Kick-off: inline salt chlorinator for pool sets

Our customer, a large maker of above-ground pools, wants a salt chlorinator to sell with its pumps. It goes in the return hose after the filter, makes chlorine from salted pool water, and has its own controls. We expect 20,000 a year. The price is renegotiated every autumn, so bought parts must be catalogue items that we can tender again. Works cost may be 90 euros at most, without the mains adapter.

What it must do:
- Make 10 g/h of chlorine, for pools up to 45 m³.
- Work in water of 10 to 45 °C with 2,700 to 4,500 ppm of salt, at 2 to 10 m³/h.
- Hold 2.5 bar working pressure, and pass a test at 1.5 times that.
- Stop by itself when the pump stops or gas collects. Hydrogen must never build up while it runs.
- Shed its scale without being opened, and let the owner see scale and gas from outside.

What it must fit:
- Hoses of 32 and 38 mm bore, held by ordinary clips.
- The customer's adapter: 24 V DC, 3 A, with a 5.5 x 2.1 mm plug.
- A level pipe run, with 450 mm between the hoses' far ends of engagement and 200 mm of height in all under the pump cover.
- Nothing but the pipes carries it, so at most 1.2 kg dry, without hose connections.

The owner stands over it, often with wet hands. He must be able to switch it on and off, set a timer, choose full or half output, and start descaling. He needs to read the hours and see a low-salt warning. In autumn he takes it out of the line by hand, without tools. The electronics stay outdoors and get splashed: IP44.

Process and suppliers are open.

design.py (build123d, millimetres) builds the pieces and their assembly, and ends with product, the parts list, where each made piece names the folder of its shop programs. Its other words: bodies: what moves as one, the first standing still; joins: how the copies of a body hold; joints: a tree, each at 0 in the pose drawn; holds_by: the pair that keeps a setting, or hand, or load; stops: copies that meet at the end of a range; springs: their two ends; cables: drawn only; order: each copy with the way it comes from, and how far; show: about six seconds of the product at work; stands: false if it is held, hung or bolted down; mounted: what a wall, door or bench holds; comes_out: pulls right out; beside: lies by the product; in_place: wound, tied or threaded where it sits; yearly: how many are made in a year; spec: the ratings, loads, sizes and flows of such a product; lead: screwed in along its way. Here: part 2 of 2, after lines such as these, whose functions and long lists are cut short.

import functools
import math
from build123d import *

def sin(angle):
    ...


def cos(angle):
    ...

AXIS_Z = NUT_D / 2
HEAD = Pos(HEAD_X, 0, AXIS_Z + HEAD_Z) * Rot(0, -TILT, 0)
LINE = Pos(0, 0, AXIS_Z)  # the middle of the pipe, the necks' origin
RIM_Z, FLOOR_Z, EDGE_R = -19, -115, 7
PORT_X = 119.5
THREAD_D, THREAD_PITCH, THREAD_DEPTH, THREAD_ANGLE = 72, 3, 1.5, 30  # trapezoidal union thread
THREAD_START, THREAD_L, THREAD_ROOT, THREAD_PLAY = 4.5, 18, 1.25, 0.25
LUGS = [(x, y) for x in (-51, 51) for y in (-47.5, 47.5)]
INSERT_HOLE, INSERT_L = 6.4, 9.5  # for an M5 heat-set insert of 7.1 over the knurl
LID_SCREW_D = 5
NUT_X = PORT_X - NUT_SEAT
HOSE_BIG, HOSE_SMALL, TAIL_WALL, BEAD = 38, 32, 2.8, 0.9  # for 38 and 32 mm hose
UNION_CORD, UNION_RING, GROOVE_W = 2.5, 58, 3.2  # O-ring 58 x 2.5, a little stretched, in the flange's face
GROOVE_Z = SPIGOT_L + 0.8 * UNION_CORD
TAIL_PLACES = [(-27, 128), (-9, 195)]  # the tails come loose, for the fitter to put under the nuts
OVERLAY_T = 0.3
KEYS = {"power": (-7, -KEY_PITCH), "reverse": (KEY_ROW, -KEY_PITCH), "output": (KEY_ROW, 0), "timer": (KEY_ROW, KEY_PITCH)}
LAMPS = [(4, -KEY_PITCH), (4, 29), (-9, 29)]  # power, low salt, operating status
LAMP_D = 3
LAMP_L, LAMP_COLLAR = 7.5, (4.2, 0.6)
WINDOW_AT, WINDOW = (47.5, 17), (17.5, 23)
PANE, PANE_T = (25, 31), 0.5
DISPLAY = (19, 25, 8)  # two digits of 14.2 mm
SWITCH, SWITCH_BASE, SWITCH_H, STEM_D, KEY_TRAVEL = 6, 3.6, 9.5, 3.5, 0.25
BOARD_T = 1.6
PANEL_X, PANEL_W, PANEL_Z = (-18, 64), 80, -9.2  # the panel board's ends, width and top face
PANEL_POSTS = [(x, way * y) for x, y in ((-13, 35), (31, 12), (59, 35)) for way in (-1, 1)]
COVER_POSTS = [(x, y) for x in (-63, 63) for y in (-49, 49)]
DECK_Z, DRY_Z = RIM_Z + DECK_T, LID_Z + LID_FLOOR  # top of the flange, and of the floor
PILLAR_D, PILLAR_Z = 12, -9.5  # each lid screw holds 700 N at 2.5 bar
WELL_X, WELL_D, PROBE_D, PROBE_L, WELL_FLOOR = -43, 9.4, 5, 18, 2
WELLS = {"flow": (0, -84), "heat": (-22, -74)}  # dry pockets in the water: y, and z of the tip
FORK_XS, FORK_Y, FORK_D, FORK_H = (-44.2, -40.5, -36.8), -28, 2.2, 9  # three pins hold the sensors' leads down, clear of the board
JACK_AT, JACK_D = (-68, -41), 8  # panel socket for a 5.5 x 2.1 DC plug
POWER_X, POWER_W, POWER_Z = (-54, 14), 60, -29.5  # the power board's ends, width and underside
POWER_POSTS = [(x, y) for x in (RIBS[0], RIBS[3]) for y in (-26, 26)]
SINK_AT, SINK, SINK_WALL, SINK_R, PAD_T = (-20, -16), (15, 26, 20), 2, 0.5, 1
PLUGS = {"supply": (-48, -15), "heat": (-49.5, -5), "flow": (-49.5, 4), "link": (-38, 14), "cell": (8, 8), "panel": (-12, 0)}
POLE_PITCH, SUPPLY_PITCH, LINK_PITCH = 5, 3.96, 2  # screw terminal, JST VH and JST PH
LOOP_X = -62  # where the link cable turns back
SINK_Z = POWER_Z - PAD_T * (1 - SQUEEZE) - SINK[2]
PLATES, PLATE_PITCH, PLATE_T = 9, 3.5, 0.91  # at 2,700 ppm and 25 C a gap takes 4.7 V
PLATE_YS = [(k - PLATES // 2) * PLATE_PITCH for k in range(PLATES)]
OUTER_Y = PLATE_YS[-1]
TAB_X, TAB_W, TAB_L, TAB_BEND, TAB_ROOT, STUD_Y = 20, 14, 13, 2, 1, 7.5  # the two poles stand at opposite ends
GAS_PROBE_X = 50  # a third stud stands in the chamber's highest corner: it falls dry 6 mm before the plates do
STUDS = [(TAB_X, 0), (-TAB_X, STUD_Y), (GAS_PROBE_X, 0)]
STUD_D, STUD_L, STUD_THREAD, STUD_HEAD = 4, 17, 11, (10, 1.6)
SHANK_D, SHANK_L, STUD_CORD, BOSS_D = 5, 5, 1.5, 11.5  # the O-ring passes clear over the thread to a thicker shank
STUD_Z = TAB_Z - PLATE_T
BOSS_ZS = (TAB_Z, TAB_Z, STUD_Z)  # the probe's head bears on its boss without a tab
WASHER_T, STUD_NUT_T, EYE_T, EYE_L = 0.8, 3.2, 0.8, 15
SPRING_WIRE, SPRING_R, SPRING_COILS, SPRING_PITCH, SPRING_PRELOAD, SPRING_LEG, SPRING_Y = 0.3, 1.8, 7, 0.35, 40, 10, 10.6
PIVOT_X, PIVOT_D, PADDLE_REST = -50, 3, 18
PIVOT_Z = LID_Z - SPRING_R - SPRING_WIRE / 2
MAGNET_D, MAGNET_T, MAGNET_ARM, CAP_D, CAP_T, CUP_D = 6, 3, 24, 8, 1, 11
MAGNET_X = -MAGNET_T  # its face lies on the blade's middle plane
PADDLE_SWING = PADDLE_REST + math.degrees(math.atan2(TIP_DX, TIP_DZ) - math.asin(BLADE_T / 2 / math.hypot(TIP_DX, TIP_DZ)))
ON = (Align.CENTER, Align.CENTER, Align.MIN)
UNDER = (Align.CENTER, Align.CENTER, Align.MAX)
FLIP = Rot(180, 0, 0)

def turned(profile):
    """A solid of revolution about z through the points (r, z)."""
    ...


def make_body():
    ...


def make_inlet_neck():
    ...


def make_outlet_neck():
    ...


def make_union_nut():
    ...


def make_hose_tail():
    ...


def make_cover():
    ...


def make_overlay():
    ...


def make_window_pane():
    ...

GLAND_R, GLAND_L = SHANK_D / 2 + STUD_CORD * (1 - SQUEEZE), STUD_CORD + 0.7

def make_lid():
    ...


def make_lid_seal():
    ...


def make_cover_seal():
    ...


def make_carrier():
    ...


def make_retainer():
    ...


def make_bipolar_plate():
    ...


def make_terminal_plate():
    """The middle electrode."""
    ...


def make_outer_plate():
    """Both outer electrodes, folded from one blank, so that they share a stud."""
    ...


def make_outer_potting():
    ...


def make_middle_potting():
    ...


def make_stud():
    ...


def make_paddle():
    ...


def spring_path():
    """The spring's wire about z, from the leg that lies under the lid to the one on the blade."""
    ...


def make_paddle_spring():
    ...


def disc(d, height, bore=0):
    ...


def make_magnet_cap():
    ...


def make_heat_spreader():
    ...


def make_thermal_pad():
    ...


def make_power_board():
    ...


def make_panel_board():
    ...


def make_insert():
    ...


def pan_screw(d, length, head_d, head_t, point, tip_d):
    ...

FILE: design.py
def make_lid_screw():
    return pan_screw(LID_SCREW_D, 20, 9.5, 3.7, 0.6, 3.8)


def make_long_screw():
    return pan_screw(2.9, 13, 5.5, 2.4, 2.3, 0.6)


def make_short_screw():
    return pan_screw(2.9, 8, 5.5, 2.4, 2.3, 0.6)


def make_lid_washer():
    return disc(10, 1, 5.7)


def make_cover_washer():
    return disc(7, 0.5, 3.2)


def make_stud_washer():
    return disc(9, WASHER_T, 4.3)


def hex_nut(flats, height, thread):
    with BuildPart() as part:
        with BuildSketch():
            RegularPolygon(flats / 2, 6, major_radius=False, rotation=30)
            Circle(thread / 2, mode=Mode.SUBTRACT)
        extrude(amount=height)
    return part.part


def make_stud_nut():
    return hex_nut(7, STUD_NUT_T, STUD_D)


def make_socket_nut():
    return hex_nut(10, 2, JACK_D)


def make_dc_socket():
    return turned([(2.8, 2), (5, 2), (5, 0), (JACK_D / 2, 0), (JACK_D / 2, -8), (3.25, -8), (3.25, -13), (0, -13), (0, 1), (1, 1), (1, -7.5), (2.8, -7.5)])


def o_ring(bore, cord):
    with BuildPart() as part:
        Torus((bore + cord) / 2, cord / 2)
    return part.part


def make_stud_seal():
    return o_ring(SHANK_D, STUD_CORD)


def make_union_seal():
    return o_ring(UNION_RING, UNION_CORD)


def make_ring_lug():
    with BuildPart() as part:
        with BuildSketch():
            Circle(4)
            Rectangle(8, 3, align=(Align.MIN, Align.CENTER))
            Circle(2.15, mode=Mode.SUBTRACT)
        extrude(amount=EYE_T)
        with BuildSketch(Plane.YZ.offset(EYE_L)), Locations((0, 1.9)):
            Circle(1.8)
        extrude(amount=-8)
    return part.part


def make_magnet():
    return disc(MAGNET_D, MAGNET_T)


def make_probe():
    return disc(PROBE_D, PROBE_L)


def make_light_pipe():
    with BuildPart() as part:
        Cylinder(LAMP_D / 2 - 0.05, LAMP_L, align=UNDER)
        with Locations((0, 0, -OVERLAY_T)):
            Cylinder(LAMP_COLLAR[0] / 2, LAMP_COLLAR[1], align=UNDER)
    return part.part


def make_display():
    with BuildPart() as part:
        Box(*DISPLAY, align=ON)
    return part.part


def make_key_switch():
    with BuildPart() as part:
        Box(SWITCH, SWITCH, SWITCH_BASE, align=ON)
        with Locations((0, 0, SWITCH_BASE)):
            Hole(STEM_D / 2 + 0.05, depth=2 + KEY_TRAVEL)
    return part.part


def make_key_stem():
    with BuildPart() as part:
        with Locations((0, 0, SWITCH_H)):
            Cylinder(STEM_D / 2, SWITCH_H - SWITCH_BASE + 2, align=UNDER)
    return part.part


# ---- Places
PADDLE = HEAD * Pos(PIVOT_X, 0, PIVOT_Z) * Rot(0, PADDLE_REST, 0)
MAGNET = PADDLE * Pos(MAGNET_X, 0, -MAGNET_ARM) * Rot(0, 90, 0)
EYE_Z = DRY_Z + WASHER_T + STUD_NUT_T
EYE_TURNS = (-90, 90, 90)
SPRING = HEAD * Location(Plane((PIVOT_X, SPRING_Y, PIVOT_Z), x_dir=(0, 0, 1), z_dir=(0, -1, 0)))
POWER_TOP = POWER_Z + BOARD_T


def head(x, y, z):
    return HEAD * Pos(x, y, z)


def point(x, y, z):
    return list(head(x, y, z).position)


def way(x, y, z):
    return list((head(x, y, z).position - HEAD.position).normalized())


def lead(d, colour, *route):
    return {"d": d, "finish": f"{colour} plastic", "through": [["cell", point(*at), way(*heading)] for at, heading in route]}


def copies(name, count):
    return [f"{name}-{k + 1}" for k in range(count)]


def put(names, side, travel=40):
    return {"put": names, "from": side, "travel": travel}


def made(folder, material, finish, **more):
    return {"folder": folder, "material": material, "finish": finish, **more}


def thread(male, d, pitch, start, end):
    return {"male": male, "d": d, "pitch": pitch, "from": list(start), "to": list(end)}


UP, DOWN = way(0, 0, 1), way(0, 0, -1)
X, Y, Z, BACK, NEAR, SINKING = (1, 0, 0), (0, 1, 0), (0, 0, 1), (-1, 0, 0), (0, -1, 0), (0, 0, -1)
BLUE = "#0420c8 clear"
A4 = {"material": "stainless steel 316", "finish": "stainless steel"}
EPDM = {"material": "rubber EPDM", "finish": "black rubber"}
OXIDE = "black ruthenium-iridium oxide"
EPOXY = {"bought": "two-part potting epoxy for immersion", "finish": "black plastic"}
TACTILE = "sealed tactile switch 6 x 6 x 9.5, 12 V 50 mA, 2.5 N"
LINK_COLOURS = ("red", "black", "brown", "orange", "yellow", "green", "blue", "white")
NUT_TURNS = 360 * (THREAD_L / THREAD_PITCH + 1)


def cell_lead(k, colour, *route):
    """From the lug on stud k to pole k of the cell terminal."""
    (x, y), side = STUDS[k], sin(EYE_TURNS[k])
    pole = (PLUGS["cell"][0] + 4, PLUGS["cell"][1] + (k - 1) * POLE_PITCH, POWER_TOP + 4)
    return lead(2, colour, ((x, y + side * EYE_L, EYE_Z + 1.9), (0, side, 0)), *route, (pole, BACK))


def sensor_lead(name, gap):
    """From its well along the floor, through that gap of the fork and up beside the board: it crosses no rib and no solder tail."""
    (y, tip), (plug_x, plug_y), x = WELLS[name], PLUGS[name], sum(FORK_XS[gap:gap + 2]) / 2
    low, high, edge = DRY_Z + 5.5, POWER_TOP + 14 + gap, -POWER_W / 2 - 4
    return lead(1.4, "grey", ((WELL_X, y, tip + WELL_FLOOR + PROBE_L), Z), ((WELL_X, y, DRY_Z + 0.5), Z), ((x, FORK_Y, low), NEAR), ((x, edge, low + 6), Z),
                ((x, edge, high - 6), Z), ((x, edge + 6, high), Y), ((x, plug_y - 7, high + 1), Y),
                ((plug_x, plug_y, POWER_TOP + 9), SINKING), ((plug_x, plug_y, POWER_TOP + 4), SINKING))


def supply_lead(side, colour):
    plug_x, plug_y = PLUGS["supply"][0], PLUGS["supply"][1] + side * SUPPLY_PITCH / 2
    return lead(1.6, colour, ((JACK_AT[0] + 2 - side, JACK_AT[1] + 1 + side, RIM_Z + 11.5), (1, 1, 0)),
                ((plug_x - 7 - side, plug_y - 4, RIM_Z + 11.5), (2, 1, 0)), ((plug_x, plug_y, POWER_TOP + 13), SINKING),
                ((plug_x, plug_y, POWER_TOP + 6), SINKING))


def link_lead(k, colour):
    """Core k of the flat cable between the boards. Its loop lets the cover be lifted 60 mm and unplugged."""
    across = ((len(LINK_COLOURS) - 1) / 2 - k) * LINK_PITCH
    (x, y), end_y, low, z = PLUGS["link"], PLUGS["panel"][1] + across, DECK_Z + 1.5, PANEL_Z + 2.5
    return lead(1.1, colour, ((x, y + across, POWER_TOP + 4), Z), ((x, y + across, low - 4), Z), ((x - 4, y + across, low), BACK),
                ((LOOP_X, y + across, low), BACK), ((LOOP_X - 4, y + across, low + 4), Z), ((LOOP_X, y + across, low + 8), X),
                ((PANEL_X[0] - 5, end_y, z), X), ((PANEL_X[0] + 3, end_y, z), X))


if __name__ == "__main__":
    assembly = Compound(children=[
        HEAD * make_body(),  # Body-1
        LINE * make_inlet_neck(),  # Inlet neck-1
        LINE * make_outlet_neck(),  # Outlet neck-1
        *[head(x, y, RIM_Z) * make_insert() for x, y in LUGS],  # Insert
        *[Pos(side * NUT_X, 0, AXIS_Z) * Rot(0, side * 90, 0) * make_union_nut() for side in (-1, 1)],  # Union nut
        HEAD * make_lid(),  # Lid-1
        HEAD * make_lid_seal(),  # Lid seal-1
        *[head(x, y, PILLAR_Z) * make_lid_washer() for x, y in LUGS],  # Lid washer
        *[head(x, y, PILLAR_Z + 1) * make_lid_screw() for x, y in LUGS],  # Lid screw
        HEAD * make_carrier(),  # Carrier-1
        HEAD * make_retainer(),  # Retainer-1
        HEAD * make_outer_plate(),  # Outer plate-1
        HEAD * make_terminal_plate(),  # Terminal plate-1
        *[head(0, y, 0) * make_bipolar_plate() for y in PLATE_YS if 0 < abs(y) < OUTER_Y],  # Bipolar plate
        HEAD * make_outer_potting(),  # Outer potting-1
        HEAD * make_middle_potting(),  # Middle potting-1
        *[head(x, y, STUD_Z) * make_stud() for x, y in STUDS],  # Stud
        *[head(x, y, z + GLAND_L - STUD_CORD / 2) * make_stud_seal() for (x, y), z in zip(STUDS, BOSS_ZS)],  # Stud seal
        *[head(x, y, DRY_Z) * make_stud_washer() for x, y in STUDS],  # Stud washer
        *[head(x, y, z) * make_stud_nut() for z in (DRY_Z + WASHER_T, EYE_Z + EYE_T) for x, y in STUDS],  # Stud nut
        *[head(x, y, EYE_Z) * Rot(0, 0, turn) * make_ring_lug() for (x, y), turn in zip(STUDS, EYE_TURNS)],  # Ring lug
        PADDLE * make_paddle(),  # Paddle-1
        SPRING * make_paddle_spring(),  # Paddle spring-1
        MAGNET * make_magnet(),  # Magnet-1
        MAGNET * Pos(0, 0, -CAP_T) * make_magnet_cap(),  # Magnet cap-1
        head(WELL_X, WELLS["flow"][0], WELLS["flow"][1] + WELL_FLOOR) * make_probe(),  # Flow sensor-1
        head(WELL_X, WELLS["heat"][0], WELLS["heat"][1] + WELL_FLOOR) * make_probe(),  # Thermistor-1
        head(*JACK_AT, RIM_Z) * FLIP * make_dc_socket(),  # DC socket-1
        head(*JACK_AT, DECK_Z) * make_socket_nut(),  # Socket nut-1
        head(*SINK_AT, SINK_Z + SINK[2] / 2) * make_heat_spreader(),  # Heat spreader-1
        head(*SINK_AT, SINK_Z + SINK[2]) * make_thermal_pad(),  # Thermal pad-1
        head(0, 0, POWER_Z) * make_power_board(),  # Power board-1
        head(0, 0, PANEL_Z - BOARD_T) * make_panel_board(),  # Panel board-1
        *[head(x, y, POWER_TOP) * make_short_screw() for x, y in POWER_POSTS],  # Board screw
        *[head(x, y, PANEL_Z - BOARD_T) * FLIP * make_short_screw() for x, y in PANEL_POSTS],  # Board screw
        head(*WINDOW_AT, PANEL_Z) * make_display(),  # Display-1
        *[head(x, y, PANEL_Z) * make_key_switch() for x, y in KEYS.values()],  # Key switch
        *[head(x, y, PANEL_Z) * make_key_stem() for x, y in KEYS.values()],  # Key stem
        *[head(x, y, 0) * make_light_pipe() for x, y in LAMPS],  # Light pipe
        HEAD * make_cover(),  # Cover-1
        HEAD * make_cover_seal(),  # Cover seal-1
        *[head(x, y, RIM_Z) * FLIP * make_cover_washer() for x, y in COVER_POSTS],  # Cover washer
        *[head(x, y, RIM_Z - 0.5) * FLIP * make_long_screw() for x, y in COVER_POSTS],  # Cover screw
        head(*WINDOW_AT, -OVERLAY_T - PANE_T) * make_window_pane(),  # Window pane-1
        HEAD * make_overlay(),  # Overlay-1
        *[Pos(x, y, 0) * make_hose_tail() for x, y in TAIL_PLACES],  # Hose tail
        *[Pos(x, y, GROOVE_Z - UNION_CORD / 2) * make_union_seal() for x, y in TAIL_PLACES],  # Union seal
    ])

product = {
    "name": "Inline pool salt chlorinator, 10 g/h",
    "yearly": 20000,
    "pieces": {
        "Body": made("body", "PC", BLUE),
        "Inlet neck": made("inlet_neck", "PC", BLUE),
        "Outlet neck": made("outlet_neck", "PC", BLUE),
        "Union nut": made("union_nut", "PVC", "black plastic"),
        "Hose tail": made("hose_tail", "PVC", "black plastic"),
        "Lid": made("lid", "PC", "black plastic"),
        "Carrier": made("carrier", "ABS", "clear"),  # the owner sees the plates through it
        "Retainer": made("retainer", "ABS", "black plastic"),
        # All plates and stud heads are sent out, after the studs are welded on and with their threads masked, to be etched, coated with
        # ruthenium and iridium oxide (10 g/m2 of metal, on both faces and all edges) and fired at 480 C. No machine here lays it on
        "Outer plate": made("outer_plate", "titanium grade 2", OXIDE),
        "Terminal plate": made("terminal_plate", "titanium grade 2", OXIDE),
        "Bipolar plate": made("bipolar_plate", "titanium grade 2", OXIDE),
        "Stud": made("stud", "titanium grade 2", OXIDE, threads=[thread(True, STUD_D, 0.7, (0, 0, STUD_L - STUD_THREAD), (0, 0, STUD_L))]),
        "Paddle spring": made("paddle_spring", "stainless steel 316", "stainless steel", flexible=True),
        "Paddle": made("paddle", "PVC", "dark grey plastic"),
        "Magnet cap": made("magnet_cap", "PVC", "dark grey plastic"),
        "Cover": made("cover", "ASA", "white plastic"),
        "Overlay": made("overlay", "PET", "#4a0f2c plastic", flexible=True),
        "Window pane": made("window_pane", "PC", "clear"),
        "Heat spreader": made("heat_spreader", "aluminium 6063-T6", "aluminium"),
        "Thermal pad": made("thermal_pad", "silicone", "grey rubber"),  # filled to conduct 3 W/mK
        "Power board": made("power_board", "FR4", "green plastic"),
        "Panel board": made("panel_board", "FR4", "green plastic"),
        "Insert": {"bought": "heat-set insert M5 x 9.5, knurl 7.1 for a 6.4 hole, nickel-plated brass", "material": "brass C360", "finish": "nickel",
                   "threads": [thread(False, LID_SCREW_D, 0.8, (0, 0, 0), (0, 0, -INSERT_L))]},
        "Lid screw": {"bought": "ISO7045 M5x20", **A4},
        "Lid washer": {"bought": "bonded sealing washer M5, 5.7 x 10 x 1, with EPDM lip", "grams": 0.4, **A4},
        "Stud washer": {"bought": "ISO7089 M4", **A4},
        "Stud nut": {"bought": "ISO4032 M4", **A4},
        "Board screw": {"bought": "TAPPING 2.9x8", **A4},
        "Cover screw": {"bought": "TAPPING 2.9x13", **A4},
        "Cover washer": {"bought": "NYLON M3"},  # seals the screw's hole
        "Stud seal": {"bought": "ORING 5x1.5", **EPDM},
        "Union seal": {"bought": "ORING 58x2.5", **EPDM},
        "Lid seal": {"bought": "EPDM O-ring 120 x 4, with silicone grease", "grams": 5.7, **EPDM},
        "Cover seal": {"bought": "silicone O-ring 160 x 2", "material": "silicone", "finish": "white rubber", "grams": 2},
        "Outer potting": {**EPOXY, "grams": 2},
        "Middle potting": {**EPOXY, "grams": 1.2},
        "Ring lug": {"bought": "crimp ring terminal M4 for 1 mm2 wire", "material": "copper", "finish": "tin", "grams": 0.7},
        # At the reed it gives 3.5 mT with the paddle swung, and 0.4 mT at rest.
        "Magnet": {"bought": "ferrite disc magnet 6 x 3, Y30", "finish": "dark grey", "grams": 0.4},
        "Flow sensor": {"bought": "potted reed sensor 5 x 18, normally open, 15 to 20 AT, 100 V 0.5 A, with lead and PH plug", "finish": "black plastic", "grams": 2},
        "Thermistor": {"bought": "NTC thermistor probe 10k B3950, 5 x 18, with lead and XH plug", "finish": "stainless steel", "grams": 2},
        "DC socket": {"bought": "sealed DC panel socket 5.5 x 2.1, 24 V 5 A, M8 x 1, with face gasket", "finish": "black plastic", "grams": 4,
                      "threads": [thread(True, JACK_D, 1, (0, 0, 0), (0, 0, -8))]},
        "Socket nut": {"bought": "panel nut M8 x 1, 10 across flats", "material": "brass C360", "finish": "nickel", "grams": 0.6,
                       "threads": [thread(False, JACK_D, 1, (0, 0, 0), (0, 0, 2))]},
        "Display": {"bought": "two-digit LED display DA56-11, red, 2 V 5 mA a segment", "finish": "grey plastic", "grams": 4},
        "Key switch": {"bought": TACTILE, "finish": "black plastic", "grams": 0.3},
        "Key stem": {"bought": TACTILE, "finish": "black plastic", "grams": 0.1},
        "Light pipe": {"bought": "light pipe 2.9 x 7.5 with collar", "material": "PC", "finish": "clear", "grams": 0.1},
    },
    "bodies": {
        "cell": ["Body-1"],
        "paddle": ["Paddle-1", "Magnet-1", "Magnet cap-1"],
        "inlet nut": ["Union nut-1"],
        "outlet nut": ["Union nut-2"],
        **{f"{key} key": [stem] for key, stem in zip(KEYS, copies("Key stem", 4))},
    },
    "joins": [
        # Infrared butt welds: an emitter between the two lands melts both, and is drawn out; a nest round the collar then presses the neck on
        # its spigot. Each land is 4.2 to 5.5 wide and holds 1 MPa at 2.5 bar. The 0.5 that melts away is not drawn
        ["Inlet neck-1", "Body-1", "weld"],
        ["Outlet neck-1", "Body-1", "weld"],
        # The inserts are melted in, and their knurl bites 0.35 deep; they are drawn at the size of their holes
        *[[insert, "Body-1", "press"] for insert in copies("Insert", 4)],
        # Each stud's head is TIG welded under its plate's tab.
        ["Stud-1", "Outer plate-1", "weld"],
        ["Stud-2", "Terminal plate-1", "weld"],
        # The potting keeps the water from tabs, welds and heads, and is a second barrier ahead of the studs' O-rings.
        ["Outer potting-1", "Carrier-1", "glue"],
        ["Middle potting-1", "Carrier-1", "glue"],
        ["Retainer-1", "Carrier-1", "snap"],
        ["Magnet cap-1", "Paddle-1", "glue"],  # solvent cement
        # These three are bedded in epoxy, whose layer is not drawn
        *[[potted, "Lid-1", "glue"] for potted in ("Flow sensor-1", "Thermistor-1", "Heat spreader-1")],
        # Their pins, soldered through the board, are not drawn
        *[[part, "Panel board-1", "solder"] for part in ("Display-1", *copies("Key switch", 4))],
        # Pad, pane and overlay stick by a film of their own
        ["Thermal pad-1", "Heat spreader-1", "glue"],
        ["Window pane-1", "Cover-1", "glue"],
        ["Overlay-1", "Cover-1", "glue"],
    ],
    "joints": [
        {"name": "flow", "type": "hinge", "on": "cell", "moves": "paddle", "at": point(PIVOT_X, 0, PIVOT_Z), "axis": [0, -1, 0],
         "range": [0, PADDLE_SWING], "holds_by": "load"},
        *[{"name": name, "type": "screw", "on": "cell", "moves": name, "at": [side * NUT_X, 0, AXIS_Z], "axis": [side, 0, 0],
           "pitch": THREAD_PITCH, "range": [0, NUT_TURNS], "comes_out": True} for name, side in (("inlet nut", -1), ("outlet nut", 1))],
        *[{"name": f"{key} key", "type": "slide", "on": "cell", "moves": f"{key} key", "at": point(x, y, 0), "axis": DOWN,
           "range": [0, KEY_TRAVEL]} for key, (x, y) in KEYS.items()],
    ],
    "stops": [
        {"joint": "flow", "at": 0, "between": ["Paddle-1", "Lid-1"]},
        {"joint": "flow", "at": PADDLE_SWING, "between": ["Paddle-1", "Lid-1"]},
        # As packed. With a tail under it, a nut stops on the tail's flange 5 mm sooner
        {"joint": "inlet nut", "at": 0, "between": ["Union nut-1", "Inlet neck-1"]},
        {"joint": "outlet nut", "at": 0, "between": ["Union nut-2", "Outlet neck-1"]},
    ],
    "springs": [{"copy": "Paddle spring-1", "from": ["cell", list((SPRING * Pos(spring_path() @ 0)).position)],
                 "to": ["paddle", list((SPRING * Pos(spring_path() @ 1)).position)]}],
    # The mains adapter with its cord, and the controller's program, are left out
    # Rails: 24 V 3 A from the mains adapter, by the DC socket, the red and black leads and fuse F1.
    #        2.8 A at 12 to 20 V from step-down converter U1, by reversing relay K1 and shunt R1, to the red and blue cell leads.
    #        5 V 40 mA from regulator U2, by the eight-core link, to controller, accelerometer, display, lamps and keys.
    # Inputs: reed sensor (JST PH) and thermistor (JST XH) each have a grey lead, whose plug fits only its own socket on the power board;
    #         the gas probe has the yellow lead.
    # The controller holds the shunt's current by setting U1; the voltage that this takes gives, with the temperature, the salinity:
    # 15 V at 4,500 ppm, and 18.6 V at 2,700, where the low-salt lamp lights.
    # U1 runs only while it is called for, the reed is closed and the gas probe is under water; a broken lead stops it too.
    # Accelerometer U3, on the panel board beside the controller, stops it when the pipe leans 15 degrees from level, or when U3 gives no signal.
    "cables": [
        supply_lead(-1, "red"),
        supply_lead(1, "black"),
        cell_lead(0, "red", ((TAB_X, -26, -34), Z), ((TAB_X + 4, -19, -25), (1, 2, 0.3)), ((TAB_X + 8, -6, -23.4), Y)),
        cell_lead(1, "blue", ((-TAB_X, 33.5, -34), Z), ((-TAB_X, 33.5, -27), Z), ((-TAB_X + 8, 27, -19.5), X), ((TAB_X - 6, 28, -18), X),
                  ((TAB_X + 6, 17, -19), NEAR)),
        cell_lead(2, "yellow", ((GAS_PROBE_X - 4, 22, -34), Z), ((GAS_PROBE_X - 12, 19, -25), BACK), ((TAB_X + 4, 13, -23.4), BACK)),
        sensor_lead("flow", 1),
        sensor_lead("heat", 0),
        *[link_lead(k, colour) for k, colour in enumerate(LINK_COLOURS)],
    ],
    "order": [
        put(["Body-1"], UP),
        put(["Inlet neck-1"], way(-1, 0, 0), 20),
        put(["Outlet neck-1"], way(1, 0, 0), 20),
        put(copies("Insert", 4), UP),
        {"group": "paddle", "steps": [{"put": ["Paddle-1"]}, put(["Magnet-1"], way(-cos(PADDLE_REST), 0, sin(PADDLE_REST)), 10),
                                      put(["Magnet cap-1"], way(-cos(PADDLE_REST), 0, sin(PADDLE_REST)), 10), put(["Paddle spring-1"], [0, 1, 0], 12)]},
        # Each O-ring goes on its stud first, and enters its gland with it.
        {"group": "outer pole", "steps": [{"put": ["Outer plate-1"]}, put(["Stud-1"], DOWN, 70), put(["Stud seal-1"], UP, 20)]},
        {"group": "middle pole", "steps": [{"put": ["Terminal plate-1"]}, put(["Stud-2"], DOWN, 70), put(["Stud seal-2"], UP, 20)]},
        {"group": "gas probe", "steps": [{"put": ["Stud-3"]}, put(["Stud seal-3"], UP, 20)]},
        {"group": "wet lid", "steps": [{"put": ["Lid-1"]}, put(["Lid seal-1"], DOWN, 50)]},
        {"group": "cartridge", "steps": [
            {"put": ["Carrier-1"]},
            put(["@paddle"], UP, 50),
            put(["@wet lid"], UP, 50),
            *[put([group], DOWN, 75) for group in ("@outer pole", "@middle pole", "@gas probe")],
            put(copies("Stud washer", 3), UP),
            put(copies("Stud nut", 3), UP),
            {"put": ["Outer potting-1", "Middle potting-1"], "in_place": "poured"},
            put(copies("Bipolar plate", PLATES - 3), DOWN, 55),
            put(["Retainer-1"], DOWN, 20)]},
        put(["@cartridge"], UP, 100),
        put(copies("Lid washer", 4), UP),
        put(copies("Lid screw", 4), UP),
        put(["DC socket-1"], DOWN, 18),
        put(["Socket nut-1"], UP),
        put(copies("Ring lug", 3), UP),
        put(copies("Stud nut", 6)[3:], UP),
        put(["Flow sensor-1", "Thermistor-1"], UP, 75),
        put(["Heat spreader-1"], UP),
        put(["Thermal pad-1"], UP),
        put(["Power board-1"], UP),
        put(copies("Board screw", 4), UP),
        put(["Cover seal-1"], UP),
        {"group": "panel", "steps": [{"put": ["Panel board-1"]}, put(["Display-1"], UP),
                                     *[put([f"Key switch-{k}", f"Key stem-{k}"], UP) for k in (1, 2, 3, 4)]]},
        {"group": "head", "steps": [
            {"put": ["Cover-1"]},
            put(copies("Light pipe", 3), UP),
            put(["@panel"], DOWN),
            put(copies("Board screw", 10)[4:], DOWN),
            put(["Window pane-1"], UP),
            put(["Overlay-1"], UP)]},
        put(["@head"], UP),
        put(copies("Cover washer", 4), DOWN, 20),
        put(copies("Cover screw", 4), DOWN, 20),
        *[{**put([nut], [side, 0, 0], 30), "lead": THREAD_PITCH, "at": [0, 0, AXIS_Z]} for nut, side in zip(copies("Union nut", 2), (-1, 1))],
        *[step for k in (1, 2) for step in (
            {"group": f"tail {k}", "steps": [{"put": [f"Hose tail-{k}"]}, put([f"Union seal-{k}"], [0, 0, -1], 12)]}, put([f"@tail {k}"], [0, 0, 1]))],
    ],
    "show": [
        {"move": {"inlet nut": 1080, "outlet nut": 1080}, "seconds": 1},
        {"move": {"inlet nut": 0, "outlet nut": 0}, "seconds": 1.2},
        {"move": {"power key": KEY_TRAVEL}, "seconds": 0.3},
        {"move": {"power key": 0, "flow": PADDLE_SWING}, "seconds": 1},
        {"light": True, "seconds": 0.8},
        {"move": {"output key": KEY_TRAVEL, "timer key": KEY_TRAVEL}, "seconds": 0.3},
        {"move": {"output key": 0, "timer key": 0, "reverse key": KEY_TRAVEL}, "seconds": 0.3},
        {"move": {"reverse key": 0, "flow": 0}, "seconds": 1},
    ],
    "stands": False,
    "mounted": ["Inlet neck-1", "Outlet neck-1"],  # the pipes carry it, by the tails that the nuts draw against the necks
    "beside": [*copies("Hose tail", 2), *copies("Union seal", 2)],
    "spec": {
        "grams": 1050,
        "volts": 24, "watts": 58, "ip": 44,
        "loads": [{"in": "Body-1", "bar": 2.5}],
        "flows": [{"of": "salt water", "bar": 2.5, "in": [10 - PORT_X, 0, AXIS_Z], "out": [PORT_X - 10, 0, AXIS_Z], "bore": HOSE_SMALL - 2 * TAIL_WALL}],
    },
}
